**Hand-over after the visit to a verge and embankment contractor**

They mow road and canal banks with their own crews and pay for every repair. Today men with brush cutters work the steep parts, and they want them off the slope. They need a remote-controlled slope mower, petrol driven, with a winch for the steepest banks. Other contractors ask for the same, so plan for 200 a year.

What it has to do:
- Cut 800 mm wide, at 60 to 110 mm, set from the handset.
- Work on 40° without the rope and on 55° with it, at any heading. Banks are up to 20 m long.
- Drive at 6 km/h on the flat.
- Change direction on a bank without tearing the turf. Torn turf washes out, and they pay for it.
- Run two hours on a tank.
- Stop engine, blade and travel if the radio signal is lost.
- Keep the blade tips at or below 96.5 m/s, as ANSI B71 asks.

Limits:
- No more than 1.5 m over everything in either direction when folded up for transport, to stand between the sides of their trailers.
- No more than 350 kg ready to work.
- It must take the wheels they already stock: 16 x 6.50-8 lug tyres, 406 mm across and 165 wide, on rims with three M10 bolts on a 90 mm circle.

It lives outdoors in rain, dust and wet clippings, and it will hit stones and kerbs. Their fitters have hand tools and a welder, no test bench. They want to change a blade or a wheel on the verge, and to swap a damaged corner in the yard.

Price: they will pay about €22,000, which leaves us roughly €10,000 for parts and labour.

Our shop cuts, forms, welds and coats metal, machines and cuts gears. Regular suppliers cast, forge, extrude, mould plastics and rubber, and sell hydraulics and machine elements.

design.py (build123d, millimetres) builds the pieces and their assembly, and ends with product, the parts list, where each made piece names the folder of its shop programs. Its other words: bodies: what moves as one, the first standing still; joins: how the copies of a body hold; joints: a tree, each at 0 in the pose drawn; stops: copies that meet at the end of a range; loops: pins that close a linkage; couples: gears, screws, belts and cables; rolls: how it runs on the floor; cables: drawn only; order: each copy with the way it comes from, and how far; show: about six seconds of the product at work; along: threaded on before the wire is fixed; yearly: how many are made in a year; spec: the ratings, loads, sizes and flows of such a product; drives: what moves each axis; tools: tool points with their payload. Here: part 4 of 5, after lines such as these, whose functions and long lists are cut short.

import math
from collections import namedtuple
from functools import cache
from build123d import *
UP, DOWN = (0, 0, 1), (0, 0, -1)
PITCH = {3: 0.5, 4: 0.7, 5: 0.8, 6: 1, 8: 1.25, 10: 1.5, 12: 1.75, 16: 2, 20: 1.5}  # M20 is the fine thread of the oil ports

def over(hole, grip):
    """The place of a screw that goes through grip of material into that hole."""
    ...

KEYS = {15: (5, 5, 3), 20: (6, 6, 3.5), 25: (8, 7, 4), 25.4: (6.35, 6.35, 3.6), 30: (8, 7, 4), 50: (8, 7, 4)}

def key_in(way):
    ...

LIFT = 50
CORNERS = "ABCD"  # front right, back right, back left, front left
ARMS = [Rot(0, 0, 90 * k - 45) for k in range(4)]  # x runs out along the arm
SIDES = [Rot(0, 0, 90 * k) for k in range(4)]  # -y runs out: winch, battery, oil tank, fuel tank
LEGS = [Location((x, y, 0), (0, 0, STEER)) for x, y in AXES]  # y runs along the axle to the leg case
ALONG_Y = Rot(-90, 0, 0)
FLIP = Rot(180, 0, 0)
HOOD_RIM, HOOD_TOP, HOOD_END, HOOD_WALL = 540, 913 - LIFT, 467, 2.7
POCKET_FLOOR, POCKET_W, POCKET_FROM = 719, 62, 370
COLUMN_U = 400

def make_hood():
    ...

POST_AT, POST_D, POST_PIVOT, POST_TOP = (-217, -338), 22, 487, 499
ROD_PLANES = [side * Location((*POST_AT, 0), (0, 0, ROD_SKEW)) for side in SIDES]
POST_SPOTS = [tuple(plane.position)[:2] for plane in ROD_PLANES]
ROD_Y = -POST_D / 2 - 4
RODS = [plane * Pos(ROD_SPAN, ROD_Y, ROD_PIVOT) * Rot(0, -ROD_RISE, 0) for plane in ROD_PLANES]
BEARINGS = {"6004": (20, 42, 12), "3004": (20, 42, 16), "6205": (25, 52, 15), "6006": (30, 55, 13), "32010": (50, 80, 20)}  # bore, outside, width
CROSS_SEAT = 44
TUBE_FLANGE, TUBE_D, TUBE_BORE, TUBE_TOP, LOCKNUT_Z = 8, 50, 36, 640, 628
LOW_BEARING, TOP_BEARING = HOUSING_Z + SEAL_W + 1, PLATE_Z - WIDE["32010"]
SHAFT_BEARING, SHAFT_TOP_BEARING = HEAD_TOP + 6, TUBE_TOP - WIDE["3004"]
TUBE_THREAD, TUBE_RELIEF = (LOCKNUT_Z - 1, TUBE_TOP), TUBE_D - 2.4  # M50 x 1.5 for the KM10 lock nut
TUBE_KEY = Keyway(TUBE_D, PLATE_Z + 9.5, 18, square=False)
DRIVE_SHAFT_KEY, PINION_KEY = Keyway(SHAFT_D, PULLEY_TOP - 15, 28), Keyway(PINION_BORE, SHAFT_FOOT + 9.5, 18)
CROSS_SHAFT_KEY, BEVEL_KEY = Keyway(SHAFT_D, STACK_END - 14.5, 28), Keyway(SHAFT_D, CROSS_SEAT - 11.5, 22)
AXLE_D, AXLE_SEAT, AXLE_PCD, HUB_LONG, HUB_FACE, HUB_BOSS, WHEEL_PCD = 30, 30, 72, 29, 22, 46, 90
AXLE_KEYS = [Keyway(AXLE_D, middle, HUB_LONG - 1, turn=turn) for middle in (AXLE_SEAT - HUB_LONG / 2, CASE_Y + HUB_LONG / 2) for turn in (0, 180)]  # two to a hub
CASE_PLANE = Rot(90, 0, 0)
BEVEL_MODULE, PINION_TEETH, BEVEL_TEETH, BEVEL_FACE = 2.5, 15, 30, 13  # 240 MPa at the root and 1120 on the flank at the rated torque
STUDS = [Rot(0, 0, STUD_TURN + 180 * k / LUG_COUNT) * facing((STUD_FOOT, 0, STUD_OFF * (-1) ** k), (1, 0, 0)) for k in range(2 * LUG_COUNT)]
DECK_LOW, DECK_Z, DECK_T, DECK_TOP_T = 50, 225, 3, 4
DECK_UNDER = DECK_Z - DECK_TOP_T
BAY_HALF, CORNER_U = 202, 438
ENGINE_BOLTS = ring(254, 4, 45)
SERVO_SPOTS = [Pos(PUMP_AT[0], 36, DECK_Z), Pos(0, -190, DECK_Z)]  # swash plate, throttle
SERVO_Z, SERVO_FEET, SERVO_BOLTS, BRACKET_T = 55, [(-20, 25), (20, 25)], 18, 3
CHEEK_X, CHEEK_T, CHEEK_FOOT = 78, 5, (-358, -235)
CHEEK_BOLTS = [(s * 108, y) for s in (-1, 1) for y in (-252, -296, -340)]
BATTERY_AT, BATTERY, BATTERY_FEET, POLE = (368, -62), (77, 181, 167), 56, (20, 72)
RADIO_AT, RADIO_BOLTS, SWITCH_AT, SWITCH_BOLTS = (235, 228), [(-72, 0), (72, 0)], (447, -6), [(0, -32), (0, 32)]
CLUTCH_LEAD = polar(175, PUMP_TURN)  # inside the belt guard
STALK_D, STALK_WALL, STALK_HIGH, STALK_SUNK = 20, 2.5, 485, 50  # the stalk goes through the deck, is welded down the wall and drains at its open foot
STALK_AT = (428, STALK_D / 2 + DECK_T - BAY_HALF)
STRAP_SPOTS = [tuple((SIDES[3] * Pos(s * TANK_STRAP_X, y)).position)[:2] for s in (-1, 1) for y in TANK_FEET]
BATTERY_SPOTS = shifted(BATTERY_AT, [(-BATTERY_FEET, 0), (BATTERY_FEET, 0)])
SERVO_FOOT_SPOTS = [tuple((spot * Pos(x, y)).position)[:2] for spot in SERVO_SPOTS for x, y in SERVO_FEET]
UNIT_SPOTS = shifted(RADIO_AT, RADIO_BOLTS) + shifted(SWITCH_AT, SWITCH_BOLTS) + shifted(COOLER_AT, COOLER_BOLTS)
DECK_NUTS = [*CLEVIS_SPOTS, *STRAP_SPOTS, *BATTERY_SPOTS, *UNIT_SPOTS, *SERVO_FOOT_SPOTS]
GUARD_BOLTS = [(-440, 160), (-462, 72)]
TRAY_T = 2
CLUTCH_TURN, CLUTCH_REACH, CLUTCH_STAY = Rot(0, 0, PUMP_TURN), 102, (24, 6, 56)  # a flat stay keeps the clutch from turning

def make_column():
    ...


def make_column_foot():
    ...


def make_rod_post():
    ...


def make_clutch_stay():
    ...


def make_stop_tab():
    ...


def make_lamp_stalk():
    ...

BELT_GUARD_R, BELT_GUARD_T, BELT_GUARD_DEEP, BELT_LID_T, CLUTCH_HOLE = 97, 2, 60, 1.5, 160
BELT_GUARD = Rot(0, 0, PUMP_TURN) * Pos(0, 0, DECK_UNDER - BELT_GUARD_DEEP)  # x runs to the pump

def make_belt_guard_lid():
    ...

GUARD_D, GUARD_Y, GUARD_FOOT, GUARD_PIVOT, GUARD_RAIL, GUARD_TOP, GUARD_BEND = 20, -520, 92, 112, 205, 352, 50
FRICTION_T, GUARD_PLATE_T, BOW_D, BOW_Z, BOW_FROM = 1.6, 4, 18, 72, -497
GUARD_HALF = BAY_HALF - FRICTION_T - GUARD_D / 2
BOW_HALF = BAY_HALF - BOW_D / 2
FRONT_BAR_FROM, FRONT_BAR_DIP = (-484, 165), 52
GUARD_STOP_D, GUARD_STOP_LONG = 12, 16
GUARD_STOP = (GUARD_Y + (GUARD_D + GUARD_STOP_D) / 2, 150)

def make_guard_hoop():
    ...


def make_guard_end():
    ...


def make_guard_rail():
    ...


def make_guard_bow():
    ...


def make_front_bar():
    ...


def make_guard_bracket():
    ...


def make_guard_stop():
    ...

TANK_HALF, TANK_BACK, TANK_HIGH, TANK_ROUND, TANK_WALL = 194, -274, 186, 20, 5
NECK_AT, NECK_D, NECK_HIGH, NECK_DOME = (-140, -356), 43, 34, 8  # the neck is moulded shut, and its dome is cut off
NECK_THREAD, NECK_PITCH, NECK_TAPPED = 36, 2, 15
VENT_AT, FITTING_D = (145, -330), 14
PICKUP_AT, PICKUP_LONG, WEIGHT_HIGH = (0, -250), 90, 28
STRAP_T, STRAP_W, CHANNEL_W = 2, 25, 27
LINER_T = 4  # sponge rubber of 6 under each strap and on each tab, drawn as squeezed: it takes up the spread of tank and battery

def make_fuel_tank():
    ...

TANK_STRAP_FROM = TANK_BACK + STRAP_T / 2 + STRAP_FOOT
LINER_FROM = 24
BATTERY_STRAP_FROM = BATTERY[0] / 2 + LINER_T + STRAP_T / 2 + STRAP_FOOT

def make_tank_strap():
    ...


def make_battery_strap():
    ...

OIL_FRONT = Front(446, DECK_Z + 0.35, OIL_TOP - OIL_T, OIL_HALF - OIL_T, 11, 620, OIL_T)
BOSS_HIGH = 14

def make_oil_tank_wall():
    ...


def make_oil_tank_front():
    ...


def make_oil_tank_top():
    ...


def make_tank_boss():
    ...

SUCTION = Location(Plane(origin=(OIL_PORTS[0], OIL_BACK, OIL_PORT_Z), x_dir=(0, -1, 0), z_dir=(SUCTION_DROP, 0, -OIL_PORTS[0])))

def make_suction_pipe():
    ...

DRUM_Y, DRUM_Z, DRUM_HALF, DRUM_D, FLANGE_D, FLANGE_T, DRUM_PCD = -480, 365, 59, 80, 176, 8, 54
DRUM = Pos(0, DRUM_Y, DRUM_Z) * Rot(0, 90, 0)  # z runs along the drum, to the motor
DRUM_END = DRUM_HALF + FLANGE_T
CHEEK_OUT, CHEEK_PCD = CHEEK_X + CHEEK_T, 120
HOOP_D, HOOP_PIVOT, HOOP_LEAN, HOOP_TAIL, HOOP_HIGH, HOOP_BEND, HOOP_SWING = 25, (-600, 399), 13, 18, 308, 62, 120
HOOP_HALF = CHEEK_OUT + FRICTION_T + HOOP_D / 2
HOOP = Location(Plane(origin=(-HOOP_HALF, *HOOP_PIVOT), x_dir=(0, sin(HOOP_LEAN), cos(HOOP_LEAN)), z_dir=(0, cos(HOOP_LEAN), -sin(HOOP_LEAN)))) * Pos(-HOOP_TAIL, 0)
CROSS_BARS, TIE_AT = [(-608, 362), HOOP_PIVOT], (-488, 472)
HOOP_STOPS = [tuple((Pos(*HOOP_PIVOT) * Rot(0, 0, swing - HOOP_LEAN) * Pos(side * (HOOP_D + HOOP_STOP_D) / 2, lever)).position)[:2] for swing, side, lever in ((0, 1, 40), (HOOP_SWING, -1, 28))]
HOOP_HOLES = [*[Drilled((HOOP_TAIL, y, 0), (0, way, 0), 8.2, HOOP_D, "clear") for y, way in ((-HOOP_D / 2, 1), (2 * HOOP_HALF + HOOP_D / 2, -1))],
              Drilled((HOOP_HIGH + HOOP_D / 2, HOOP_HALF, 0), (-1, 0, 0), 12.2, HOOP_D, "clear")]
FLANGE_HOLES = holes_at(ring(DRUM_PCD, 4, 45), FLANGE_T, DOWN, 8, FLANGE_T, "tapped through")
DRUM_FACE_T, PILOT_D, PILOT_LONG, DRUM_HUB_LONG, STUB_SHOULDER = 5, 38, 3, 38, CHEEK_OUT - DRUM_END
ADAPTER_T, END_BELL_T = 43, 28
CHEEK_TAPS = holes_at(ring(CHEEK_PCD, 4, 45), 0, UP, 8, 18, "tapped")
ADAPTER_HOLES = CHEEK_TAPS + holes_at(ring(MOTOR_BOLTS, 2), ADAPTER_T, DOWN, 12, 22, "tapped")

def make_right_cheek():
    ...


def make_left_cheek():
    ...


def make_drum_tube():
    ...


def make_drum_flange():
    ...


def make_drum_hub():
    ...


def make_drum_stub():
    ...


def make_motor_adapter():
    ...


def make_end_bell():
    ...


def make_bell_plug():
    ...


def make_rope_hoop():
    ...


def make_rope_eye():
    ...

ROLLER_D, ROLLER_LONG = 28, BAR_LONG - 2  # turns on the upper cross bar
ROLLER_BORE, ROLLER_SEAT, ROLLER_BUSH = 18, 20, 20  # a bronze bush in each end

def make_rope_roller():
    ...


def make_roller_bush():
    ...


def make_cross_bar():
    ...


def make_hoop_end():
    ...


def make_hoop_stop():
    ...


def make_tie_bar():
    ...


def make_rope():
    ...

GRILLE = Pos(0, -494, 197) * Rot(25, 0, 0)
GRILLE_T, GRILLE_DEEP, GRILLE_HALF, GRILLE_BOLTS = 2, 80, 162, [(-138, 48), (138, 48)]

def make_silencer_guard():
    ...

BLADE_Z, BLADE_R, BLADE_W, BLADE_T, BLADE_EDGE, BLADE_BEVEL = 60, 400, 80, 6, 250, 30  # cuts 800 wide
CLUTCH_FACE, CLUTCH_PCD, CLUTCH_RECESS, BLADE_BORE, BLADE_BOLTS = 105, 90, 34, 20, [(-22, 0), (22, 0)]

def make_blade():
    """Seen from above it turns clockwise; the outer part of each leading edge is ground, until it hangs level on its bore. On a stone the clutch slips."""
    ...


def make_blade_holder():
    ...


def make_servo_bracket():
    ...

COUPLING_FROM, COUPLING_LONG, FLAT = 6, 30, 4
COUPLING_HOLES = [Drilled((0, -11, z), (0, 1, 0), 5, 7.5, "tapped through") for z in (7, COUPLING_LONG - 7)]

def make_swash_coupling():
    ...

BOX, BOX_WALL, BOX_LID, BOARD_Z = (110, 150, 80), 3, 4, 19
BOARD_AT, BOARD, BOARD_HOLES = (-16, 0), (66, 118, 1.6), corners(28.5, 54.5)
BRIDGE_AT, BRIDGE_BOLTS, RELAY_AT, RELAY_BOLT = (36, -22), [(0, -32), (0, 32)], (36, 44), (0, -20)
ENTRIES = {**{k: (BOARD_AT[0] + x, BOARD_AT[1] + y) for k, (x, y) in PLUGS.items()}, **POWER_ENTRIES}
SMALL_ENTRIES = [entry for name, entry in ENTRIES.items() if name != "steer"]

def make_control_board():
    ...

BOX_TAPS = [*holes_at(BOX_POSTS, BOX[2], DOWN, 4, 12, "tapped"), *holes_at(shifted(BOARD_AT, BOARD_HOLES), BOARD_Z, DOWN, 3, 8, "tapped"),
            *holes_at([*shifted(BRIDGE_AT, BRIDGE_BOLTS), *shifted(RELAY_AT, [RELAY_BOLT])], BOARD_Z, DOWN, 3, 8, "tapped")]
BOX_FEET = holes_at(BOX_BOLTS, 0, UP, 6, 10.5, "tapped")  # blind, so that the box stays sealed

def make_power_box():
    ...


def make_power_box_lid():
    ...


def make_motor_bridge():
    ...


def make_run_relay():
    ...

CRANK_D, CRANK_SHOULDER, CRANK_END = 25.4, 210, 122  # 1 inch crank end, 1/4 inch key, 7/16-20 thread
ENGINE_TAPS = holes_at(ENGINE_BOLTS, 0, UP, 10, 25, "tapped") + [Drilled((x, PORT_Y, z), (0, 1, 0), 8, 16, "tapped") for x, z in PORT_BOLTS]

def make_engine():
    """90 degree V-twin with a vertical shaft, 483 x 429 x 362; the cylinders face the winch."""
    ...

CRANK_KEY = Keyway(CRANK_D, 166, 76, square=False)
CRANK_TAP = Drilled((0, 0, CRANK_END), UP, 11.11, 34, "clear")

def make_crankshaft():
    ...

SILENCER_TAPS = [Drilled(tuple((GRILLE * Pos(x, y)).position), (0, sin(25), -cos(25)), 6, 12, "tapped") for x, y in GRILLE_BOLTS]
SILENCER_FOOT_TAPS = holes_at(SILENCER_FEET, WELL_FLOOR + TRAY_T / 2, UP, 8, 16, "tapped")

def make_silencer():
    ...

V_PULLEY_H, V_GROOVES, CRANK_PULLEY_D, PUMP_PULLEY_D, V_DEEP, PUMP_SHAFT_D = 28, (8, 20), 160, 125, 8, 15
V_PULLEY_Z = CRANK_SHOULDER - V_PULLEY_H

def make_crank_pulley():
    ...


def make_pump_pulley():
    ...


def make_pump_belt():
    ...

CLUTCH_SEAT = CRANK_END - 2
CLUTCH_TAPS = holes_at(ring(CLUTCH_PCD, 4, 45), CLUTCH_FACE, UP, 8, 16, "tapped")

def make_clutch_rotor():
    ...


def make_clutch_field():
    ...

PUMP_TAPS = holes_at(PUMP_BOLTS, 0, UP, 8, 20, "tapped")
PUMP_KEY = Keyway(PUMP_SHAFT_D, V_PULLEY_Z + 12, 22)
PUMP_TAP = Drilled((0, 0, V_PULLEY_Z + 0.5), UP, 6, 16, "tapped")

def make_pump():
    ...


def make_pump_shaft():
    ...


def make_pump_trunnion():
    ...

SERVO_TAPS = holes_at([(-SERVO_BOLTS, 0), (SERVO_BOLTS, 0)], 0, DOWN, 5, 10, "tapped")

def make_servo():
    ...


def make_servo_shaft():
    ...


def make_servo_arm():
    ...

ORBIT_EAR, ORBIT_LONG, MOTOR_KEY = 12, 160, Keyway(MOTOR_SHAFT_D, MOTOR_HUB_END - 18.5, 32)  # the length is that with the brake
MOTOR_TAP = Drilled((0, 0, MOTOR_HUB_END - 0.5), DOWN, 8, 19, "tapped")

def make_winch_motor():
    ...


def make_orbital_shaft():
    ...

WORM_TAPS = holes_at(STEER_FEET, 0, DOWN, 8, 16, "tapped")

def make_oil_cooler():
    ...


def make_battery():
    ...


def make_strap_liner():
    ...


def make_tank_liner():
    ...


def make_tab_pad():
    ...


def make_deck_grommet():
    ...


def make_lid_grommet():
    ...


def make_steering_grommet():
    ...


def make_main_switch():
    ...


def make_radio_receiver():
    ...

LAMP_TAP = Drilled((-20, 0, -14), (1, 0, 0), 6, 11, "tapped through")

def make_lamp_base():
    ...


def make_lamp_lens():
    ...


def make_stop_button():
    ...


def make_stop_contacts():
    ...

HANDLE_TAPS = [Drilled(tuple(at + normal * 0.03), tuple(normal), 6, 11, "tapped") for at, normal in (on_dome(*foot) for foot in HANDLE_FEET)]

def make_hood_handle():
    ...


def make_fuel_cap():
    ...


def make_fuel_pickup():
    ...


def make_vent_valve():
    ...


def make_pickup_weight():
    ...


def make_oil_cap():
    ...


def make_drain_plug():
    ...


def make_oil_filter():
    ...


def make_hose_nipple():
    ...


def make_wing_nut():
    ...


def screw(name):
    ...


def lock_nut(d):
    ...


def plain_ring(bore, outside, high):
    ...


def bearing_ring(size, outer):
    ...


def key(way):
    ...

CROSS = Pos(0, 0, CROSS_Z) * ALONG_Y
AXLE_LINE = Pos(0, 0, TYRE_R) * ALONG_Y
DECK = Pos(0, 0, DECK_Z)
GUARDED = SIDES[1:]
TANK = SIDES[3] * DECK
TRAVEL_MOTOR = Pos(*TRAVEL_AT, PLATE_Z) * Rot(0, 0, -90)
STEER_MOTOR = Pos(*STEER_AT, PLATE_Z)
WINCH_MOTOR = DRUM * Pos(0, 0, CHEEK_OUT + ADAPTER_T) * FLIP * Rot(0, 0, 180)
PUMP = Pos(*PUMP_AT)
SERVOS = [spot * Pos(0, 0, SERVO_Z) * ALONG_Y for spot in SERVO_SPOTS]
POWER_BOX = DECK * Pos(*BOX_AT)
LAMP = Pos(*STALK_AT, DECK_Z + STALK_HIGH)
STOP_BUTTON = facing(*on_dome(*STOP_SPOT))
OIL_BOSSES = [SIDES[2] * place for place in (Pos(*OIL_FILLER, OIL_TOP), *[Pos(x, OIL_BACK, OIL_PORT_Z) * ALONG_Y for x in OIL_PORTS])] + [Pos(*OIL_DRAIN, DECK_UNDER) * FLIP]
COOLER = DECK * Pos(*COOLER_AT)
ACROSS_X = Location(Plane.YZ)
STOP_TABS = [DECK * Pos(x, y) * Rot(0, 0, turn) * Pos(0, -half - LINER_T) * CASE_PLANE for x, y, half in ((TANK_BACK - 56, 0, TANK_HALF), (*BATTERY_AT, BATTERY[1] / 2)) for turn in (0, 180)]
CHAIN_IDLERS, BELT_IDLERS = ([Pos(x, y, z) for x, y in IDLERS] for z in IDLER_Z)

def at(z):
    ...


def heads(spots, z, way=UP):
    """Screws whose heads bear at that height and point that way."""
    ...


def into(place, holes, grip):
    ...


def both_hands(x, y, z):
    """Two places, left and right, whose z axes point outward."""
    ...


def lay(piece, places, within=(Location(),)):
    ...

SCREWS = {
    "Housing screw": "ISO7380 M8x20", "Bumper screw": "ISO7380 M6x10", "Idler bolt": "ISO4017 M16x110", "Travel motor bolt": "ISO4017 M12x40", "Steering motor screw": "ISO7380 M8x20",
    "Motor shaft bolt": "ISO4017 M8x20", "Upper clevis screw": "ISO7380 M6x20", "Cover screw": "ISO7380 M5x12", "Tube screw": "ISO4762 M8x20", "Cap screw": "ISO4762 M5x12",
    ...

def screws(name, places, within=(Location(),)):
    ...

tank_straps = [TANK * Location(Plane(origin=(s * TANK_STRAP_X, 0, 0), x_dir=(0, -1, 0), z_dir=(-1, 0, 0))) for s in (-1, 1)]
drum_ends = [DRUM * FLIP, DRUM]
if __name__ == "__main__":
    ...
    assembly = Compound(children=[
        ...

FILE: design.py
        BELT_GUARD * at(-BELT_LID_T) * make_belt_guard_lid(),  # Belt guard lid-1
        *lay(lock_nut(6), heads(DECK_NUTS, DECK_UNDER, DOWN)),  # Deck nut
        *lay(make_column_foot(), [Pos(COLUMN_U, 0, DECK_Z)], ARMS),  # Column foot
        *lay(make_column(), [Pos(COLUMN_U, 0, DECK_Z)], ARMS),  # Column
        *screws("Column bolt", heads([(COLUMN_U, 0)], DECK_UNDER, DOWN), ARMS),  # Column bolt
        *lay(make_rod_post(), [DECK], ROD_PLANES),  # Rod post
        *screws("Post bolt", heads(POST_SPOTS, DECK_UNDER, DOWN)),  # Post bolt
        CLUTCH_TURN * Pos(CLUTCH_REACH, -CLUTCH_STAY[1] / 2, DECK_UNDER) * ALONG_Y * make_clutch_stay(),  # Clutch stay-1
        *lay(make_stop_tab(), STOP_TABS),  # Stop tab
        *lay(make_tab_pad(), STOP_TABS),  # Tab pad
        Pos(*CLUTCH_LEAD, DECK_UNDER) * make_deck_grommet(),  # Deck grommet-1
        DECK * Pos(*STALK_AT, -STALK_SUNK) * make_lamp_stalk(),  # Lamp stalk-1
        LAMP * make_lamp_base(),  # Lamp base-1
        LAMP * make_lamp_lens(),  # Lamp lens-1
        *screws("Lamp screw", [LAMP * over(LAMP_TAP, 0)]),  # Lamp screw
        SIDES[2] * make_oil_tank_wall(),  # Oil tank wall-1
        SIDES[2] * make_oil_tank_front(),  # Oil tank front-1
        SIDES[2] * at(OIL_FRONT.top) * make_oil_tank_top(),  # Oil tank top-1
        *lay(make_tank_boss(), OIL_BOSSES),  # Tank boss
        OIL_BOSSES[0] * at(BOSS_HIGH) * make_oil_cap(),  # Oil cap-1
        OIL_BOSSES[1] * at(BOSS_HIGH) * make_oil_filter(),  # Oil filter-1
        OIL_BOSSES[2] * at(BOSS_HIGH) * make_hose_nipple(),  # Hose nipple-1
        OIL_BOSSES[3] * at(BOSS_HIGH) * make_drain_plug(),  # Drain plug-1
        SIDES[2] * SUCTION * make_suction_pipe(),  # Suction pipe-1
        COOLER * make_oil_cooler(),  # Oil cooler-1
        TANK * make_fuel_tank(),  # Fuel tank-1
        TANK * Pos(*NECK_AT, TANK_HIGH + NECK_HIGH) * make_fuel_cap(),  # Fuel cap-1
        TANK * Pos(*PICKUP_AT, TANK_HIGH) * make_fuel_pickup(),  # Fuel pickup-1
        TANK * Pos(*NECK_AT, TANK_WALL) * make_pickup_weight(),  # Pickup weight-1
        TANK * Pos(*VENT_AT, TANK_HIGH) * make_vent_valve(),  # Vent valve-1
        *lay(make_tank_strap(), [Pos(-TANK_STRAP_FROM, STRAP_T / 2)], tank_straps),  # Tank strap
        *lay(make_tank_liner(), [Pos(LINER_T / 2 - TANK_BACK, LINER_FROM + 2 * STRAP_T) * Rot(0, 0, 90)], tank_straps),  # Tank liner
        DECK * Pos(*BATTERY_AT) * make_battery(),  # Battery-1
        DECK * Pos(*BATTERY_AT) * make_strap_liner(),  # Strap liner-1
        DECK * Pos(BATTERY_AT[0] - BATTERY_STRAP_FROM, BATTERY_AT[1], STRAP_T / 2) * CASE_PLANE * make_battery_strap(),  # Battery strap-1
        *screws("Strap screw", heads(STRAP_SPOTS + BATTERY_SPOTS, DECK_Z + STRAP_T)),  # Strap screw
        DECK * make_engine(),  # Engine-1
        Location() * make_crankshaft(),  # Crankshaft-1
        *screws("Engine bolt", heads(ENGINE_BOLTS, DECK_UNDER, DOWN)),  # Engine bolt
        key_in(CRANK_KEY) * key(CRANK_KEY),  # Crank key-1
        at(V_PULLEY_Z) * make_crank_pulley(),  # Crank pulley-1
        Location() * make_clutch_rotor(),  # Clutch rotor-1
        CLUTCH_TURN * make_clutch_field(),  # Clutch field-1
        at(CLUTCH_SEAT - 5) * FLIP * screw("ISO4017 M11.11x35"),  # Crank bolt-1
        at(BLADE_Z + BLADE_T) * make_blade_holder(),  # Blade holder-1
        *screws("Holder bolt", into(Location(), CLUTCH_TAPS, 8)),  # Holder bolt
        at(BLADE_Z) * make_blade(),  # Blade-1
        *screws("Blade bolt", heads(BLADE_BOLTS, BLADE_Z, DOWN)),  # Blade bolt
        PUMP * DECK * make_pump(),  # Pump-1
        PUMP * make_pump_shaft(),  # Pump shaft-1
        PUMP * DECK * Pos(0, -50, SERVO_Z) * ALONG_Y * Rot(0, 180, 0) * make_pump_trunnion(),  # Pump trunnion-1
        *screws("Pump bolt", into(PUMP * DECK, PUMP_TAPS, DECK_TOP_T + 1.6)),  # Pump bolt
        PUMP * key_in(PUMP_KEY) * key(PUMP_KEY),  # Pump key-1
        PUMP * at(V_PULLEY_Z) * make_pump_pulley(),  # Pump pulley-1
        PUMP * at(V_PULLEY_Z - 2) * plain_ring(6.6, 22, 2),  # Pulley washer-1
        *screws("Pump pulley screw", [PUMP * at(V_PULLEY_Z - 2) * FLIP]),  # Pump pulley screw
        *lay(make_pump_belt(), [at(V_PULLEY_Z + z) for z in V_GROOVES]),  # Pump belt
        Location() * make_silencer(),  # Silencer-1
        *screws("Exhaust screw", into(DECK, ENGINE_TAPS[4:], 6)),  # Exhaust screw
        *screws("Silencer screw", into(Location(), SILENCER_FOOT_TAPS, TRAY_T)),  # Silencer screw
        GRILLE * make_silencer_guard(),  # Silencer guard-1
        *screws("Guard plate screw", into(Location(), SILENCER_TAPS, GRILLE_T)),  # Guard plate screw
        *lay(make_servo_bracket(), SERVO_SPOTS),  # Servo bracket
        *lay(make_servo(), SERVOS),  # Servo
        SERVOS[0] * make_servo_shaft(),  # Servo shaft-1
        SERVOS[1] * make_servo_arm(),  # Servo arm-1
        *screws("Servo screw", into(Location(), SERVO_TAPS, BRACKET_T), SERVOS),  # Servo screw
        *screws("Servo foot screw", heads(SERVO_FOOT_SPOTS, DECK_Z + BRACKET_T)),  # Servo foot screw
        SERVOS[0] * at(COUPLING_FROM) * make_swash_coupling(),  # Swash coupling-1
        *screws("Coupling screw", into(SERVOS[0] * at(COUPLING_FROM), COUPLING_HOLES, FLAT + 6 - 11)),  # Coupling screw
        POWER_BOX * make_power_box(),  # Power box-1
        *screws("Box screw", into(POWER_BOX, BOX_FEET, DECK_TOP_T)),  # Box screw
        POWER_BOX * Pos(*BOARD_AT, BOARD_Z) * make_control_board(),  # Control board-1
        POWER_BOX * Pos(*BRIDGE_AT, BOARD_Z) * make_motor_bridge(),  # Motor bridge-1
        POWER_BOX * Pos(*RELAY_AT, BOARD_Z) * make_run_relay(),  # Run relay-1
        *screws("Board screw", into(POWER_BOX, BOX_TAPS[4:8], BOARD[2]) + into(POWER_BOX, BOX_TAPS[8:], 2)),  # Board screw
        POWER_BOX * at(BOX[2]) * make_power_box_lid(),  # Power box lid-1
        *lay(make_lid_grommet(), heads(SMALL_ENTRIES, BOX[2]), [POWER_BOX]),  # Lid grommet
        POWER_BOX * Pos(*ENTRIES["steer"], BOX[2]) * make_steering_grommet(),  # Steering grommet-1
        *screws("Box lid screw", into(POWER_BOX, BOX_TAPS[:4], BOX_LID)),  # Box lid screw
        DECK * Pos(*RADIO_AT) * make_radio_receiver(),  # Radio receiver-1
        DECK * Pos(*SWITCH_AT) * make_main_switch(),  # Main switch-1
        *screws("Unit screw", heads(UNIT_SPOTS, DECK_Z + 4)),  # Unit screw

        *lay(make_guard_bracket(), [Pos(x, 0) * ACROSS_X for x in (-BAY_HALF - GUARD_PLATE_T, BAY_HALF)], SIDES),  # Guard bracket
        *screws("Bracket bolt", [place for y, z in GUARD_BOLTS for place in both_hands(BAY_HALF + GUARD_PLATE_T, y, z)], SIDES),  # Bracket bolt
        *lay(lock_nut(6), [place * FLIP for y, z in GUARD_BOLTS for place in both_hands(BAY_HALF - DECK_T, y, z)], SIDES),  # Bracket nut
        Pos(-BOW_HALF, *FRONT_BAR_FROM) * Rot(FRONT_BAR_DIP, 0, 0) * Rot(0, 0, -90) * make_front_bar(),  # Front bar-1
        *lay(make_guard_bow(), [Pos(-BOW_HALF, BOW_FROM, BOW_Z) * Rot(0, 0, -90)], GUARDED),  # Guard bow
        *lay(make_guard_stop(), both_hands(BAY_HALF - GUARD_STOP_LONG, *GUARD_STOP), GUARDED),  # Guard stop
        *lay(make_guard_hoop(), [Location(Plane(origin=(-GUARD_HALF, GUARD_Y, GUARD_FOOT), x_dir=UP, z_dir=(0, 1, 0)))], GUARDED),  # Guard hoop
        *lay(make_guard_end(), [Pos(s * GUARD_HALF, GUARD_Y, GUARD_FOOT) for s in (-1, 1)], GUARDED),  # Guard end
        *lay(make_guard_rail(), [Pos(0, GUARD_Y, GUARD_RAIL)], GUARDED),  # Guard rail
        *lay(plain_ring(8.4, 16, FRICTION_T), [*[side * place for side in GUARDED for place in both_hands(BAY_HALF - FRICTION_T, GUARD_Y, GUARD_PIVOT)], *both_hands(CHEEK_OUT, *HOOP_PIVOT)]),  # Friction washer
        *screws("Guard bolt", both_hands(BAY_HALF + GUARD_PLATE_T, GUARD_Y, GUARD_PIVOT), GUARDED),  # Guard bolt
        *lay(make_wing_nut(), both_hands(GUARD_D / 2 - GUARD_HALF, GUARD_Y, GUARD_PIVOT)[::-1], GUARDED),  # Wing nut

        Location() * make_left_cheek(),  # Left cheek-1
        Location() * make_right_cheek(),  # Right cheek-1
        *screws("Winch foot bolt", heads(CHEEK_BOLTS, DECK_Z + CHEEK_T)),  # Winch foot bolt
        *lay(lock_nut(8), heads(CHEEK_BOLTS, DECK_UNDER, DOWN)),  # Winch foot nut
        DRUM * at(-DRUM_HALF) * make_drum_tube(),  # Drum tube-1
        *lay(make_drum_flange(), [at(DRUM_HALF)], drum_ends),  # Drum flange
        DRUM * make_rope(),  # Rope-1
        DRUM * FLIP * at(DRUM_END) * make_drum_stub(),  # Drum stub-1
        DRUM * at(DRUM_END) * Rot(0, 0, 180) * make_drum_hub(),  # Drum hub-1
        *screws("Drum screw", into(at(DRUM_HALF), FLANGE_HOLES, DRUM_FACE_T), drum_ends),  # Drum screw
        DRUM * FLIP * at(CHEEK_OUT) * make_end_bell(),  # End bell-1
        DRUM * FLIP * at(CHEEK_OUT + END_BELL_T) * make_bell_plug(),  # Bell plug-1

        DRUM * FLIP * at(CHEEK_OUT) * bearing_ring("6205", True),  # Drum bearing outer-1
        DRUM * FLIP * at(CHEEK_OUT) * bearing_ring("6205", False),  # Drum bearing inner-1
        DRUM * at(CHEEK_OUT) * make_motor_adapter(),  # Motor adapter-1
        *screws("Cheek bolt", into(at(CHEEK_OUT), CHEEK_TAPS, CHEEK_T), drum_ends),  # Cheek bolt
        WINCH_MOTOR * make_winch_motor(),  # Winch motor-1
        WINCH_MOTOR * make_orbital_shaft(),  # Winch motor shaft-1
        *screws("Winch motor bolt", into(DRUM * at(CHEEK_OUT), ADAPTER_HOLES[4:], ORBIT_EAR)),  # Winch motor bolt
        HOOP * make_rope_hoop(),  # Rope hoop-1
        *lay(make_hoop_end(), [Location(Plane(origin=(0, y, 0), x_dir=(0, 1, 0), z_dir=(1, 0, 0))) for y in (0, 2 * HOOP_HALF)], [HOOP]),  # Hoop end
        HOOP * over(HOOP_HOLES[2], 0) * make_rope_eye(),  # Rope eye-1
        *lay(make_hoop_stop(), [place for stop in HOOP_STOPS for place in both_hands(CHEEK_OUT, *stop)]),  # Hoop stop
        *lay(make_cross_bar(), [Pos(-CHEEK_X, *bar) * ACROSS_X for bar in CROSS_BARS]),  # Cross bar
        *screws("Cross bar screw", both_hands(CHEEK_OUT, *CROSS_BARS[0])),  # Cross bar screw
        Pos(-ROLLER_LONG / 2, *HOOP_PIVOT) * ACROSS_X * make_rope_roller(),  # Rope roller-1
        *lay(make_roller_bush(), both_hands(ROLLER_LONG / 2 - ROLLER_BUSH, *HOOP_PIVOT)),  # Roller bush
        Pos(-CHEEK_X, *TIE_AT) * ACROSS_X * make_tie_bar(),  # Tie bar-1
        *screws("Hoop bolt", into(HOOP, HOOP_HOLES[:2], 0)),  # Hoop bolt
        *screws("Tie screw", both_hands(CHEEK_OUT, *TIE_AT)),  # Tie screw

        Location() * make_hood(),  # Hood-1
        *lay(plain_ring(8.4, 24, 2), [Pos(COLUMN_U, 0, POCKET_FLOOR)], ARMS),  # Hood washer
        *screws("Hood screw", [Pos(COLUMN_U, 0, POCKET_FLOOR + 2)], ARMS),  # Hood screw
        Location() * make_hood_handle(),  # Hood handle-1
        *screws("Handle screw", into(Location(), HANDLE_TAPS, HOOD_WALL + 0.05)),  # Handle screw
        STOP_BUTTON * make_stop_button(),  # Stop button-1
        STOP_BUTTON * at(-HOOD_WALL - 0.18) * make_stop_contacts(),  # Stop contacts-1
    ])

# ---------------------------------------------------------------- product
ALU, ALU_BAR, STEEL, SHAFT_STEEL = "aluminium 5052-H32", "aluminium 6061-T6", "mild steel S235", "steel C45"
YELLOW, BLACK, ZINC, YELLOW_PLASTIC = "#f2a70a paint", "black paint", "zinc steel", "#f2a70a plastic"
MADE = {
    (ALU, BLACK): ["Frame plate", "Arm floor", "Arm web", "Sleeve foot", "Cover stay", "Rod lug"],
    ("aluminium 6063-T6", BLACK): ["Column sleeve"],
    (ALU_BAR, BLACK): ["Frame beam", "Swivel head", "Corner housing"],
    (ALU_BAR, YELLOW): ["Axle housing", "Motor adapter", "End bell"],
    (ALU_BAR, "aluminium"): ["Swash coupling"],
    (ALU, "aluminium"): ["Idler bridge"],
    (STEEL, YELLOW): ["Lift rib", "Winch rib", "Long winch rib", "Case lug", "Leg lid", "Corner wall", "Bay front", "Winch bay front", "Silencer tray", "Column foot", "Clutch stay", "Stop tab", "Hoop stop",
                      "Oil tank wall", "Oil tank front", "Oil tank top", "Tank boss", "Belt guard", "Belt guard lid", "Drum tube", "Drum flange"],
    ("structural steel S355", YELLOW): ["Leg plate", "Leg band", "Lamp stalk", "Deck top", "Left cheek", "Right cheek"],
    (STEEL, BLACK): ["Head cap", "Servo bracket", "Battery strap"],
    (STEEL, "grey paint"): ["Silencer guard"],
    (STEEL, "steel"): ["Suction pipe"],
    (STEEL, ZINC): ["Bumper", "Bumper plate", "Rod post", "Radius rod", "Rod eye", "Slotted eye", "Clevis", "End washer", "Pinion washer", "Tank strap", "Guard bracket", "Front bar", "Guard bow", "Guard stop",
                    "Guard hoop", "Guard end", "Guard rail", "Rope hoop", "Hoop end", "Rope eye", "Cross bar", "Rope roller", "Tie bar"],
    (SHAFT_STEEL, "blackened steel"): ["Steering tube", "Hub", "Drum hub", "Drum stub", "Blade holder"],
    ("alloy steel 42CrMo4", "steel"): ["Drive shaft"],
    (SHAFT_STEEL, "steel"): ["Cross shaft", "Axle", "Steering spacer", "Shaft spacer", "Cross spacer", "Axle spacer", "Wheel sprocket"],
    ("hardened shaft steel", "chrome"): ["Column"],
    ("wear steel 450 HB", BLACK): ["Blade"],
    ("acetal (POM)", "black plastic"): ["Column bush"],
    ("ASA", YELLOW_PLASTIC): ["Hood", "Corner cover"],
    ("HDPE", "#e4e2d6 plastic"): ["Fuel tank"],
    ("FR4", "green plastic"): ["Control board"],
}


def thread(male, d, pitch, start, end):
    return {"male": male, "d": d, "pitch": pitch, "from": start, "to": end}


def tapped(holes):
    return [thread(False, h.d, PITCH[h.d], h.at, tuple(Vector(h.at) + Vector(h.along) * h.depth)) for h in holes]


def unit(name, finish, grams, threads=(), material="steel"):
    return {"bought": name, "finish": finish, "material": material, "grams": grams, **({"threads": list(threads)} if threads else {})}


ENGINE = "petrol engine, V-twin 603 cc, vertical shaft, 13.4 kW, its governor set to 2300 rpm, starter 12 V, charging coil 20 A"
CLUTCH = "electromagnetic clutch and blade brake 12 V 50 W, 110 Nm"
PISTON_PUMP = "variable piston pump 14 cc, 210 bar, with charge pump, relief valves and a bypass for towing"
TRAVEL = "orbital hydraulic motor 50 cc, 140 bar, 93 Nm, with a spring-applied brake of 150 Nm that its own pressure lifts"
WINCH = "orbital hydraulic winch motor 160 cc, 190 Nm at 90 bar, with a spring-applied brake of 400 Nm that its own pressure lifts, and a block with relief, counterbalance and two 12 V shut-off valves"
WORM = "worm geared motor 12 V 40 A, 115 Nm at 23 rpm, not self-locking, with a spring-applied holding brake"
ACTUATOR = "linear actuator 12 V 5 A, 2500 N, stroke 50, self-locking screw with limit switches and Hall sensor"
SERVO = "sealed servo actuator 12 V 2 A, 10 Nm"
IDLER = "flanged flat idler pulley 100 x 22 on two ball bearings 6203-2RS, bore 16"
IDLER_SPROCKET = "idler sprocket 08B-1, 21 teeth, on two ball bearings 6203-2RS, bore 16"
ENCLOSURE = "die-cast enclosure 150 x 110 x 84, IP65, with gasket, its lid drilled"
ONE_ROW, TWO_ROWS = "ball bearing {}-2RS", "double-row angular contact ball bearing {}-2RS"
BEACON, STOP = "amber LED beacon 12 V 6 W, pole mount", "emergency stop button 22 mm, two break contacts"
PLUG_THREAD = [thread(True, 20, PITCH[20], (0, 0, 0), (0, 0, -12))]
BOUGHT = {
    "Engine": unit(ENGINE, "#232323 paint", 40000, tapped(ENGINE_TAPS), "aluminium"),
    "Crankshaft": unit(ENGINE, "steel", 950, [thread(False, 11.11, 1.27, CRANK_TAP.at, (0, 0, CRANK_END + CRANK_TAP.depth))]),
    "Silencer": unit("silencer with headers for a 603 cc V-twin", "#2b2725 paint", 3100, tapped(SILENCER_TAPS + SILENCER_FOOT_TAPS)),
    "Clutch field": unit(CLUTCH, "blackened steel", 1900), "Clutch rotor": unit(CLUTCH, ZINC, 3600, tapped(CLUTCH_TAPS)),
    "Crank bolt": unit("hexagon bolt 7/16-20 UNF x 35", ZINC, 40, [thread(True, 11.11, 1.27, (0, 0, 0), (0, 0, -35))]),
    "Crank key": unit("parallel key 1/4 x 3 inch", "steel", 23),
    "Crank pulley": unit("V-belt pulley SPZ 160, two grooves, bore 1 inch", "blackened steel", 2000), "Pump pulley": unit("V-belt pulley SPZ 125, two grooves, bore 15", "blackened steel", 1400),
    "Pump belt": unit("V-belt XPZ 1000, of a matched pair", "black rubber", 65, material="rubber"),
    "Pump": unit(PISTON_PUMP, "aluminium", 4800, tapped(PUMP_TAPS), "aluminium"), "Pump shaft": unit(PISTON_PUMP, "steel", 160, tapped([PUMP_TAP])), "Pump trunnion": unit(PISTON_PUMP, "steel", 22),
    "Travel motor": unit(TRAVEL, BLACK, 6200), "Travel motor shaft": unit(TRAVEL, "steel", 600, tapped([MOTOR_TAP])),
    "Winch motor": unit(WINCH, BLACK, 8500), "Winch motor shaft": unit(WINCH, "steel", 600, tapped([MOTOR_TAP])),
    "Steering motor": unit(WORM, BLACK, 6000, tapped(WORM_TAPS), "aluminium"), "Steering motor shaft": unit(WORM, "steel", 620, tapped([MOTOR_TAP])),
    "Lift actuator": unit(ACTUATOR, BLACK, 1500, material="aluminium"), "Lift rod": unit(ACTUATOR, "stainless steel", 350),
    "Servo": unit(SERVO, "black plastic", 380, tapped(SERVO_TAPS), "aluminium"), "Servo shaft": unit(SERVO, "steel", 20), "Servo arm": unit(SERVO, "steel", 30),
    "Idler sleeve": unit(IDLER, "steel", 45), "Idler roller": unit(IDLER, "black plastic", 285, material="PA6-GF30"),
    "Sprocket sleeve": unit(IDLER_SPROCKET, "steel", 45), "Idler sprocket": unit(IDLER_SPROCKET, "steel", 505),
    "Drive belt": unit("endless toothed belt 5448-8M-20, carbon cord", "black rubber", 510, material="rubber"),
    "Shaft pulley": unit("toothed pulley 53-8M-20, bore 20", "aluminium", 600, material="aluminium"), "Motor pulley": unit("toothed pulley 38-8M-20, bore 25", "steel", 1100),
    "Steering chain": unit("roller chain ISO 08B-1, 422 links", "blackened steel", 3600), "Leg chain": unit("roller chain ISO 08B-1, 70 links", "blackened steel", 610),
    "Steering sprocket": unit("sprocket 08B-1, 32 teeth, bore 50", "steel", 780), "Small sprocket": unit("sprocket 08B-1, 12 teeth, bore 20", "steel", 150),
    "Steering pinion": unit("sprocket 08B-1, 14 teeth, bore 25", "steel", 350),
    "Bevel pinion": unit("bevel gear module 2.5, 15 teeth, case-hardened, keyed bore 15", "steel", 90), "Bevel wheel": unit("bevel gear module 2.5, 30 teeth, case-hardened, keyed bore 20", "steel", 330),
    "Lock nut": unit("shaft lock nut KM10, M50 x 1.5, self-locking", "steel", 140, [thread(False, TUBE_D, 1.5, (0, 0, 0), (0, 0, 11))]),
    **{f"{name} key": unit("parallel key DIN 6885 {} {}x{}x{}".format("AB"[way.square], *KEYS[way.shaft][:2], way.length), "steel", round(0.00785 * KEYS[way.shaft][0] * KEYS[way.shaft][1] * way.length))
       for name, way in (("Tube", TUBE_KEY), ("Axle", AXLE_KEYS[0]), ("Motor", MOTOR_KEY), ("Sprocket", CROSS_SHAFT_KEY), ("Pulley", DRIVE_SHAFT_KEY), ("Pinion", PINION_KEY), ("Bevel", BEVEL_KEY), ("Pump", PUMP_KEY))},
    "Pulley washer": unit("washer DIN 440, 6.6 x 22 x 2", ZINC, 5), "Hood washer": unit("washer ISO 7093, 8.4 x 24 x 2", ZINC, 6),
    "Roller bush": unit("oil-filled sintered bronze bush 16 x 20 x 20", "bronze", 16, material="sintered bronze"),
    "Pivot screw": unit("shoulder screw ISO 7379 10 x 8, M8", ZINC, 19, [thread(True, 8, 1.25, (0, 0, -8), (0, 0, -21))]),
    "Clevis pin": unit("grooved clevis pin 10 x 46", ZINC, 32),
    "Tyre": unit("lug tyre 16 x 6.50-8", "black rubber", 3600, material="rubber"), "Tyre stud": unit("screw-in steel tyre stud 8 x 19", ZINC, 7), "Rim": unit("steel rim 8 x 5.375, three bolts on 90, with valve", "#23262c paint", 2000),
    "Rope": unit("steel wire rope 5 mm, 25 m", "#77736e paint", 2400),
    "Fuel cap": unit("sealed fuel cap M36 x 2, with a valve that only lets air in", "black plastic", 45, [thread(True, NECK_THREAD, NECK_PITCH, (0, 0, 0), (0, 0, -14))], "PA6"),
    "Fuel pickup": unit("fuel pickup stub with grommet", "black rubber", 15, material="rubber NBR"), "Pickup weight": unit("weighted fuel strainer 24 x 28", "brass", 60, material="brass"),
    "Vent valve": unit("roll-over vent valve with float and grommet", "black rubber", 15, material="rubber NBR"),
    "Oil cooler": unit("oil cooler 40 W/K with 12 V 5 A fan, thermostat and cold bypass", BLACK, 2200, material="aluminium"),
    "Drain plug": unit("magnetic drain plug M20 x 1.5 with seal", ZINC, 40, PLUG_THREAD),
    "Oil cap": unit("sealed filler cap M20 x 1.5 with dipstick, relief valve 0.5 bar and vacuum valve", ZINC, 70, PLUG_THREAD), "Oil filter": unit("hydraulic suction filter 10 micron, M20 x 1.5 with seal", "#6b1522 paint", 420, PLUG_THREAD),
    "Hose nipple": unit("hose nipple M20 x 1.5 with seal, 13 mm", ZINC, 55, PLUG_THREAD),
    "Battery": unit("lead AGM battery 12 V 22 Ah", "black plastic", 6400, material="PP"),
    "Main switch": unit("battery main switch 12 V 100 A with 70 A fuse", "black plastic", 190, material="PA6"),
    "Radio receiver": unit("radio receiver 434 MHz, 12 V 0.2 A, IP67, with a fail-safe stop relay of 16 A", "grey plastic", 400, material="PA6"),
    "Power box": unit(ENCLOSURE, "grey paint", 420, tapped(BOX_TAPS + BOX_FEET), "aluminium"), "Power box lid": unit("lid of the " + ENCLOSURE, "grey paint", 180, material="aluminium"),
    "Motor bridge": unit("motor driver module 12 V: one channel of 60 A with brake output, two of 10 A that keep Hall-sensor actuators in step", "black plastic", 120, material="aluminium"),
    "Run relay": unit("power relay 12 V 70 A", "black plastic", 45, material="PA6"),
    "Lamp base": unit(BEACON, "black plastic", 110, tapped([LAMP_TAP]), "PA6"), "Lamp lens": unit(BEACON, "#f26a12 plastic", 90, material="PC"),
    "Stop button": unit(STOP, "#d0202a plastic", 25, [thread(True, 22, 1.5, (0, 0, -2), (0, 0, -12))], "PA6"),
    "Stop contacts": unit(STOP, "black plastic", 35, [thread(False, 22, 1.5, (0, 0, 0), (0, 0, -12))], "PA6"),
    "Hood handle": unit("bow handle 128, M6", "black plastic", 30, tapped(HANDLE_TAPS), "PA6"),
    **{f"{place} bearing {part}": unit("{}, {} x {} x {}".format(kind.format(size), *BEARINGS[size]), "steel", weight)
       for place, kind, size, *grams in (("Steering", "taper roller bearing {}X", "32010", 240, 126), ("Lower shaft", ONE_ROW, "6004", 23, 46), ("Upper shaft", TWO_ROWS, "3004", 30, 60), ("Cross", TWO_ROWS, "3004", 30, 60),
                                         ("Axle", ONE_ROW, "6006", 39, 78), ("Drum", ONE_ROW, "6205", 43, 86))
       for part, weight in zip(("inner", "outer"), grams)},
    "Axle seal": unit("V-ring seal VA-45", "black rubber", 6, material="rubber NBR"), "Deck grommet": unit("grommet for a hole of 14 in sheet of 4, bore 6", "black rubber", 2, material="rubber EPDM"),
    "Lid grommet": unit("sealing grommet for a hole of 10 in a wall of 4, cable 6", "black rubber", 1, material="rubber EPDM"),
    "Steering grommet": unit("sealing grommet for a hole of 16 in a wall of 4, cable 11", "black rubber", 2, material="rubber EPDM"),
    "Steering seal": unit("radial shaft seal DIN 3760, 56 x 80 x 8", "black rubber", 30, material="rubber NBR"),
    **{name: unit("self-adhesive sponge rubber strip 25 x 6", "black rubber", grams, material="rubber EPDM") for name, grams in (("Strap liner", 10), ("Tank liner", 13), ("Tab pad", 1))},
    "Bell plug": unit("blind grommet for a hole of 20 in a wall of 10", "black rubber", 3, material="rubber EPDM"),
    **{name: {"bought": size} for name, size in {**SCREWS, "Idler nut": "ISO7040 M16", "Idler washer": "ISO7089 M16", "Head dowel": "ISO2338 6x14", "Travel motor nut": "ISO7040 M12", "Winch foot nut": "ISO7040 M8", "Wing nut": "DIN315 M8", "Friction washer": "NYLON M8",
                                                 "Deck nut": "ISO7040 M6", "Bracket nut": "ISO7040 M6", "Clevis nut": "ISO7040 M6", "Travel motor washer": "ISO7089 M12", "Slot washer": "ISO7089 M8", "Pin clip": "DIN6799 8"}.items()},
}
pieces = {**{name: {"folder": name.lower().replace(" ", "_"), "material": material, "finish": finish} for (material, finish), names in MADE.items() for name in names}, **BOUGHT}
pieces["Steering tube"]["threads"] = [thread(True, TUBE_D, 1.5, (0, 0, TUBE_THREAD[1]), (0, 0, TUBE_THREAD[0]))]
pieces["Fuel tank"]["threads"] = [thread(False, NECK_THREAD, NECK_PITCH, (*NECK_AT, TANK_HIGH + NECK_HIGH), (*NECK_AT, TANK_HIGH + NECK_HIGH - NECK_TAPPED))]
pieces["Pin clip"]["flexible"] = True


def some(name, count, first=1):
    return [f"{name}-{n}" for n in range(first, first + count)]


def share(k, name, count):
    """The copies of corner, side or guard k, where each has that many."""
    return some(name, count, k * count + 1)


def one(k, *names):
    return [f"{name}-{k + 1}" for name in names]


def both(name, n):
    return [f"{name} bearing outer-{n}", f"{name} bearing inner-{n}"]


def spot(place, x=0, y=0, z=0):
    return [round(v, 4) for v in (place * Pos(x, y, z)).position]


def way(place, x, y, z):
    return [round(v, 6) for v in (place * Pos(x, y, z)).position - place.position]


def put(copies, source=UP, travel=60):
    return {"put": [copies] if isinstance(copies, str) else copies, "from": source, "travel": travel}


def hinge(name, on, moves, place, axis, **more):
    return {"name": name, "type": "hinge", "on": on, "moves": moves, "at": spot(place), "axis": way(place, *axis), **more}


def keyed(copy, place, out):
    """A key drops into its seat from the side, once it has come in along the shaft."""
    return {"put": [copy], "path": [way(place, 4.3, 0, 0), way(place, 0, 0, out)]}


def wound(*copies):
    return {"put": list(copies), "in_place": "wound"}


X, Y, BACK_X, BACK_Y = (1, 0, 0), (0, 1, 0), (-1, 0, 0), (0, -1, 0)
bodies = {"frame": [], "deck": [
    *one(0, "Deck top", "Winch bay front", "Silencer tray", "Clutch stay", "Lamp stalk", "Lamp base", "Lamp lens", "Lamp screw", "Oil tank wall", "Oil tank front", "Oil tank top", "Oil cap", "Oil filter",
         "Hose nipple", "Fuel tank", "Fuel cap", "Fuel pickup", "Battery", "Strap liner", "Battery strap", "Engine", "Clutch field", "Pump", "Silencer", "Silencer guard", "Power box", "Control board",
         "Motor bridge", "Run relay", "Power box lid", "Radio receiver", "Main switch", "Front bar", "Left cheek", "Right cheek", "End bell", "Bell plug", "Drum bearing outer", "Motor adapter", "Winch motor",
         "Tie bar", "Hood", "Hood handle", "Stop button", "Stop contacts", "Deck grommet", "Belt guard", "Belt guard lid", "Drain plug", "Suction pipe", "Oil cooler", "Pickup weight", "Vent valve",
         "Winch rib", "Long winch rib", "Steering grommet"),
    *[copy for count, names in {
        2: ["Tank strap", "Tank liner", "Pump belt", "Silencer screw", "Guard plate screw", "Servo bracket", "Servo", "Box screw", "Winch motor bolt", "Tie screw", "Handle screw", "Lift actuator", "Lift rib", "Cross bar", "Cross bar screw", "Hoop bolt"],
        3: ["Bay front", "Guard bow"],
        4: ["Corner wall", "Column foot", "Column", "Column bolt", "Rod post", "Post bolt", "Stop tab", "Tab pad", "Engine bolt", "Pump bolt", "Exhaust screw", "Servo screw", "Servo foot screw", "Box lid screw", "Tank boss", "Hoop stop",
            "Hood washer", "Hood screw", "Lower clevis screw"],
        6: ["Strap screw", "Unit screw", "Guard stop", "Guard bolt", "Wing nut", "Winch foot bolt", "Winch foot nut"],
        7: ["Board screw"], 8: ["Guard bracket", "Cheek bolt", "Friction washer"], len(SMALL_ENTRIES): ["Lid grommet"], 16: ["Bracket bolt", "Bracket nut"], len(DECK_NUTS): ["Deck nut"]}.items() for name in names for copy in some(name, count)],
    *one(0, "Clevis", "Clevis pin", "Pin clip"), *one(2, "Clevis", "Clevis pin", "Pin clip"), *[f"Pivot screw-{n}" for n in (1, 3, 5, 7)], *some("Slot washer", 4, 5), *some("Case lug", 4, 21), *some("Lid screw", 4, 21)],
    "rope arm": [*one(0, "Rope hoop", "Rope eye"), *some("Hoop end", 2)], "rope roller": ["Rope roller-1", *some("Roller bush", 2)],
    "blade": [*one(0, "Crankshaft", "Crank key", "Crank pulley", "Clutch rotor", "Crank bolt", "Blade holder", "Blade"), *some("Holder bolt", 4), *some("Blade bolt", 2)],
    "pump shaft": one(0, "Pump shaft", "Pump key", "Pump pulley", "Pulley washer", "Pump pulley screw"),
    "swash": [*one(0, "Pump trunnion", "Swash coupling", "Servo shaft"), *some("Coupling screw", 2)],
    "throttle": ["Servo arm-1"],
    "drum": [*one(0, "Drum tube", "Rope", "Drum stub", "Drum hub", "Drum bearing inner", "Winch motor shaft"), "Motor key-2", *some("Drum flange", 2), *some("Drum screw", 8)],
    "travel rotor": [*one(0, "Travel motor shaft", "Motor key", "Motor pulley", "Motor shaft bolt"), "End washer-13"],
    "steering rotor": ["Steering motor shaft-1", "Motor key-3", "Steering pinion-1", "End washer-14", "Motor shaft bolt-2"]}
joints = [
    {"name": "cutting height", "type": "slide", "on": "frame", "moves": "deck", "at": [0, 0, DECK_Z], "axis": UP, "range": [0, LIFT]},
    hinge("blade", "deck", "blade", DECK, DOWN), hinge("pump", "deck", "pump shaft", PUMP * DECK, DOWN),
    hinge("swash", "deck", "swash", SERVOS[0], UP, range=[-18, 18]), hinge("throttle", "deck", "throttle", SERVOS[1], UP, range=[-30, 30]),
    hinge("rope arm", "deck", "rope arm", Pos(0, *HOOP_PIVOT), X, range=[0, HOOP_SWING], holds_by=["Friction washer-7", "Rope hoop-1"]), hinge("rope roller", "deck", "rope roller", Pos(0, *HOOP_PIVOT), X),
    hinge("winch", "deck", "drum", DRUM, UP), hinge("travel rotor", "frame", "travel rotor", TRAVEL_MOTOR, UP), hinge("steering rotor", "frame", "steering rotor", STEER_MOTOR, UP)]
couples = [
    {"follows": "pump", "drive": "blade", "between": ["Pump pulley-1", "Crank pulley-1"], "belt": "Pump belt-1"},
    {"follows": "travel rotor", "drive": "shaft A", "between": ["Motor pulley-1", "Shaft pulley-1"], "belt": "Drive belt-1"},
    {"follows": "steering rotor", "drive": "steer A", "between": ["Steering pinion-1", "Steering sprocket-1"], "belt": "Steering chain-1"}]
joins = [*[[copy, "Deck top-1", "weld"] for copy in (*some("Corner wall", 4), *some("Bay front", 3), *some("Column foot", 4), *some("Stop tab", 4), *some("Lift rib", 2), *one(0, "Winch rib", "Long winch rib"),
                                                     *one(0, "Winch bay front", "Silencer tray", "Clutch stay", "Lamp stalk", "Oil tank wall", "Oil tank front", "Belt guard"), "Tank boss-4")],
         *[[lug, "Belt guard-1", "weld"] for lug in some("Case lug", 4, 21)], ["Suction pipe-1", "Oil tank wall-1", "weld"],
         *[[a, b, "weld"] for a, b in (("Oil tank top-1", "Oil tank wall-1"), ("Oil tank front-1", "Oil tank wall-1"), ("Oil tank top-1", "Oil tank front-1"), ("Tank boss-1", "Oil tank top-1"),
                                       ("Tank boss-2", "Oil tank wall-1"), ("Tank boss-3", "Oil tank wall-1"), ("Front bar-1", "Guard bracket-1"), ("Front bar-1", "Guard bracket-2"),
                                       ("Drum flange-1", "Drum tube-1"), ("Drum flange-2", "Drum tube-1"), ("Lamp stalk-1", "Corner wall-1"), ("Lift rib-1", "Corner wall-1"), ("Lift rib-2", "Corner wall-3"),
                                       ("Winch rib-1", "Silencer tray-1"), ("Long winch rib-1", "Silencer tray-1"), ("Winch rib-1", "Lift rib-1"), ("Long winch rib-1", "Lift rib-2"))],
         *[[copy, "Rope hoop-1", "weld"] for copy in ("Rope eye-1", *some("Hoop end", 2))], *[[stop, side, "weld"] for stop, side in zip(some("Hoop stop", 4), one(0, "Left cheek", "Right cheek") * 2)],
         ["Rope-1", "Drum tube-1", "linked"], ["Fuel pickup-1", "Fuel tank-1", "press"], ["Vent valve-1", "Fuel tank-1", "press"], ["Pickup weight-1", "Fuel tank-1", "rests"],
         *[[*one(k, "Tank liner", "Tank strap"), "glue"] for k in range(2)], *[[*one(k, "Tab pad", "Stop tab"), "glue"] for k in range(4)], ["Bell plug-1", "End bell-1", "press"], *[[bush, "Rope roller-1", "press"] for bush in some("Roller bush", 2)],
         *[[copy, "Power box lid-1", "press"] for copy in (*some("Lid grommet", len(SMALL_ENTRIES)), "Steering grommet-1")], ["Deck grommet-1", "Deck top-1", "press"], ["Strap liner-1", "Battery strap-1", "glue"],
         ["Drum bearing outer-1", "End bell-1", "press"], ["Drum bearing inner-1", "Drum stub-1", "press"]]
loops, stops = [], [{"joint": "cutting height", "at": end, "between": ["Lift rod-1", "Lift actuator-1"]} for end in (0, LIFT)]
stops += [{"joint": "rope arm", "at": end, "between": ["Rope hoop-1", stop]} for end, stop in ((0, "Hoop stop-1"), (HOOP_SWING, "Hoop stop-3"))]

for k, (c, leg, plane) in enumerate(zip(CORNERS, LEGS, ROD_PLANES)):
    bodies[f"leg {c}"] = [*one(k, "Steering tube", "Steering spacer", "Tube key", "Steering sprocket", "Lock nut", "Swivel head", "Head cap", "Leg plate", "Leg band", "Leg lid", "Axle housing", "Leg chain",
                               "Lower shaft bearing outer", "Upper shaft bearing outer"),
                          *[copy for name, count in (("Steering bearing inner", 2), ("Cross bearing outer", 2), ("Axle bearing outer", 2), ("Tube screw", 4), ("Cap screw", 4), ("Head bolt", 4),
                                                     ("Head dowel", 2), ("Axle housing bolt", 4), ("Case lug", 5), ("Lid screw", 5)) for copy in share(k, name, count)], *share(k + 2, "Slot washer", 4)]
    bodies[f"shaft {c}"] = [*one(k, "Drive shaft", "Shaft spacer", "Lower shaft bearing inner", "Upper shaft bearing inner", "Bevel pinion", "Pinion key", "Pinion washer", "Pinion screw", "Pulley key",
                                 "Shaft pulley", "Pulley screw"), f"End washer-{k + 15}"]
    bodies[f"cross shaft {c}"] = [*one(k, "Cross shaft", "Cross spacer", "Bevel wheel", "Bevel key", "Sprocket key", "Small sprocket", "Cross shaft bolt"), *share(k, "Cross bearing inner", 2), f"End washer-{3 * k + 3}"]
    bodies[f"wheel {c}"] = [*one(k, "Axle", "Axle spacer", "Axle seal", "Wheel sprocket", "Rim", "Tyre"), *some("End washer", 2, 3 * k + 1), *share(k, "Sprocket bolt", 3), *share(k, "Wheel bolt", 3),
                            *share(k, "Axle key", 4), *share(k, "Tyre stud", len(STUDS)), *[copy for name in ("Axle bearing inner", "Hub", "Axle bolt") for copy in share(k, name, 2)]]
    bodies[f"rod {c}"] = one(k, "Radius rod", "Rod eye", "Slotted eye")
    joints += [hinge(f"steer {c}", "frame", f"leg {c}", leg * at(LOW_BEARING), UP), hinge(f"shaft {c}", f"leg {c}", f"shaft {c}", leg * at(SHAFT_BEARING), UP),
               hinge(f"cross shaft {c}", f"leg {c}", f"cross shaft {c}", leg * CROSS * at(CROSS_SEAT), UP), hinge(f"wheel {c}", f"leg {c}", f"wheel {c}", leg * AXLE_LINE * at(AXLE_SEAT), UP),
               hinge(f"rod {c}", "frame", f"rod {c}", RODS[k], Y)]
    loops.append({"between": [f"rod {c}", "deck"], "type": "slot", "at": spot(plane, 0, ROD_Y, POST_PIVOT), "axis": way(plane, *Y), "along": way(RODS[k], *X)})
    wheel, cross, shaft = f"wheel {c}", f"cross shaft {c}", f"shaft {c}"
    if k == 0:
        couples += [{"follows": cross, "drive": wheel, "between": one(k, "Small sprocket", "Wheel sprocket"), "belt": "Leg chain-1"},
                    {"follows": shaft, "drive": cross, "ratio": -BEVEL_TEETH / PINION_TEETH, "between": one(k, "Bevel pinion", "Bevel wheel")}]
    else:
        couples += [{"follows": f"steer {c}", "drive": "steer A", "between": [f"Steering sprocket-{k + 1}", "Steering sprocket-1"], "belt": "Steering chain-1"},
                    {"follows": shaft, "drive": "shaft A", "between": [f"Shaft pulley-{k + 1}", "Shaft pulley-1"], "belt": "Drive belt-1"},
                    {"follows": cross, "drive": shaft, "ratio": -PINION_TEETH / BEVEL_TEETH, "between": one(k, "Bevel wheel", "Bevel pinion")},
                    {"follows": wheel, "drive": cross, "between": one(k, "Wheel sprocket", "Small sprocket"), "belt": f"Leg chain-{k + 1}"}]
    floor, plate = one(k, "Arm floor", "Leg plate")
    joins += [*[[web, to, "weld"] for web in share(k, "Arm web", 2) for to in (floor, "Frame plate-1")], *[[copy, "Frame plate-1", "weld"] for copy in one(k, "Frame beam", "Cover stay")],
              [f"Frame beam-{k + 1}", f"Arm web-{2 * k + 1}", "weld"], [f"Frame beam-{(k + 1) % 4 + 1}", f"Arm web-{2 * k + 2}", "weld"],
              *[[copy, floor, "weld"] for copy in one(k, "Column sleeve", "Rod lug")], [*one(k, "Sleeve foot", "Column sleeve"), "weld"], [*one(k, "Bumper", "Bumper plate"), "weld"],
              [*one(k, "Rod eye", "Radius rod"), "weld"], [*one(k, "Slotted eye", "Radius rod"), "weld"], *[[copy, plate, "weld"] for copy in (f"Leg band-{k + 1}", *share(k, "Case lug", 5))],
              *[[f"Corner wall-{k + 1}", ["Winch bay front-1", *some("Bay front", 3)][side % 4], "weld"] for side in (k, k + 1)],
              [f"Column bush-{2 * k + 1}", f"Sleeve foot-{k + 1}", "snap"], [f"Column bush-{2 * k + 2}", "Frame plate-1", "snap"],
              *[[pin, f"Swivel head-{k + 1}", "press"] for pin in share(k, "Head dowel", 2)], [*one(k, "Steering seal", "Corner housing"), "press"],
              [*one(k, "Tyre", "Rim"), "press"], *[[stud, f"Tyre-{k + 1}", "press"] for stud in share(k, "Tyre stud", len(STUDS))], [f"Axle seal-{k + 1}", f"Hub-{2 * k + 1}", "press"],
              *[[*one(k, f"{end} shaft bearing outer", "Steering tube"), "press"] for end in ("Lower", "Upper")],
              *[[copy, f"{seat}-{k + 1}", "press"] for name, seat in (("Steering", "Corner housing"), ("Cross", "Swivel head"), ("Axle", "Axle housing")) for copy in share(k, f"{name} bearing outer", 2)]]

for name, places, drive, wheel, band in (("Idler sprocket", CHAIN_IDLERS, "steer A", "Steering sprocket-1", "Steering chain-1"), ("Idler roller", BELT_IDLERS, "shaft A", "Shaft pulley-1", "Drive belt-1")):
    for n, place in enumerate(places, 1):
        idler = f"{name.lower()} {n}"
        bodies[idler] = [f"{name}-{n}"]
        joints.append(hinge(idler, "frame", idler, place, UP))
        couples.append({"follows": idler, "drive": drive, "between": [f"{name}-{n}", wheel], "belt": band, "crossed": True})
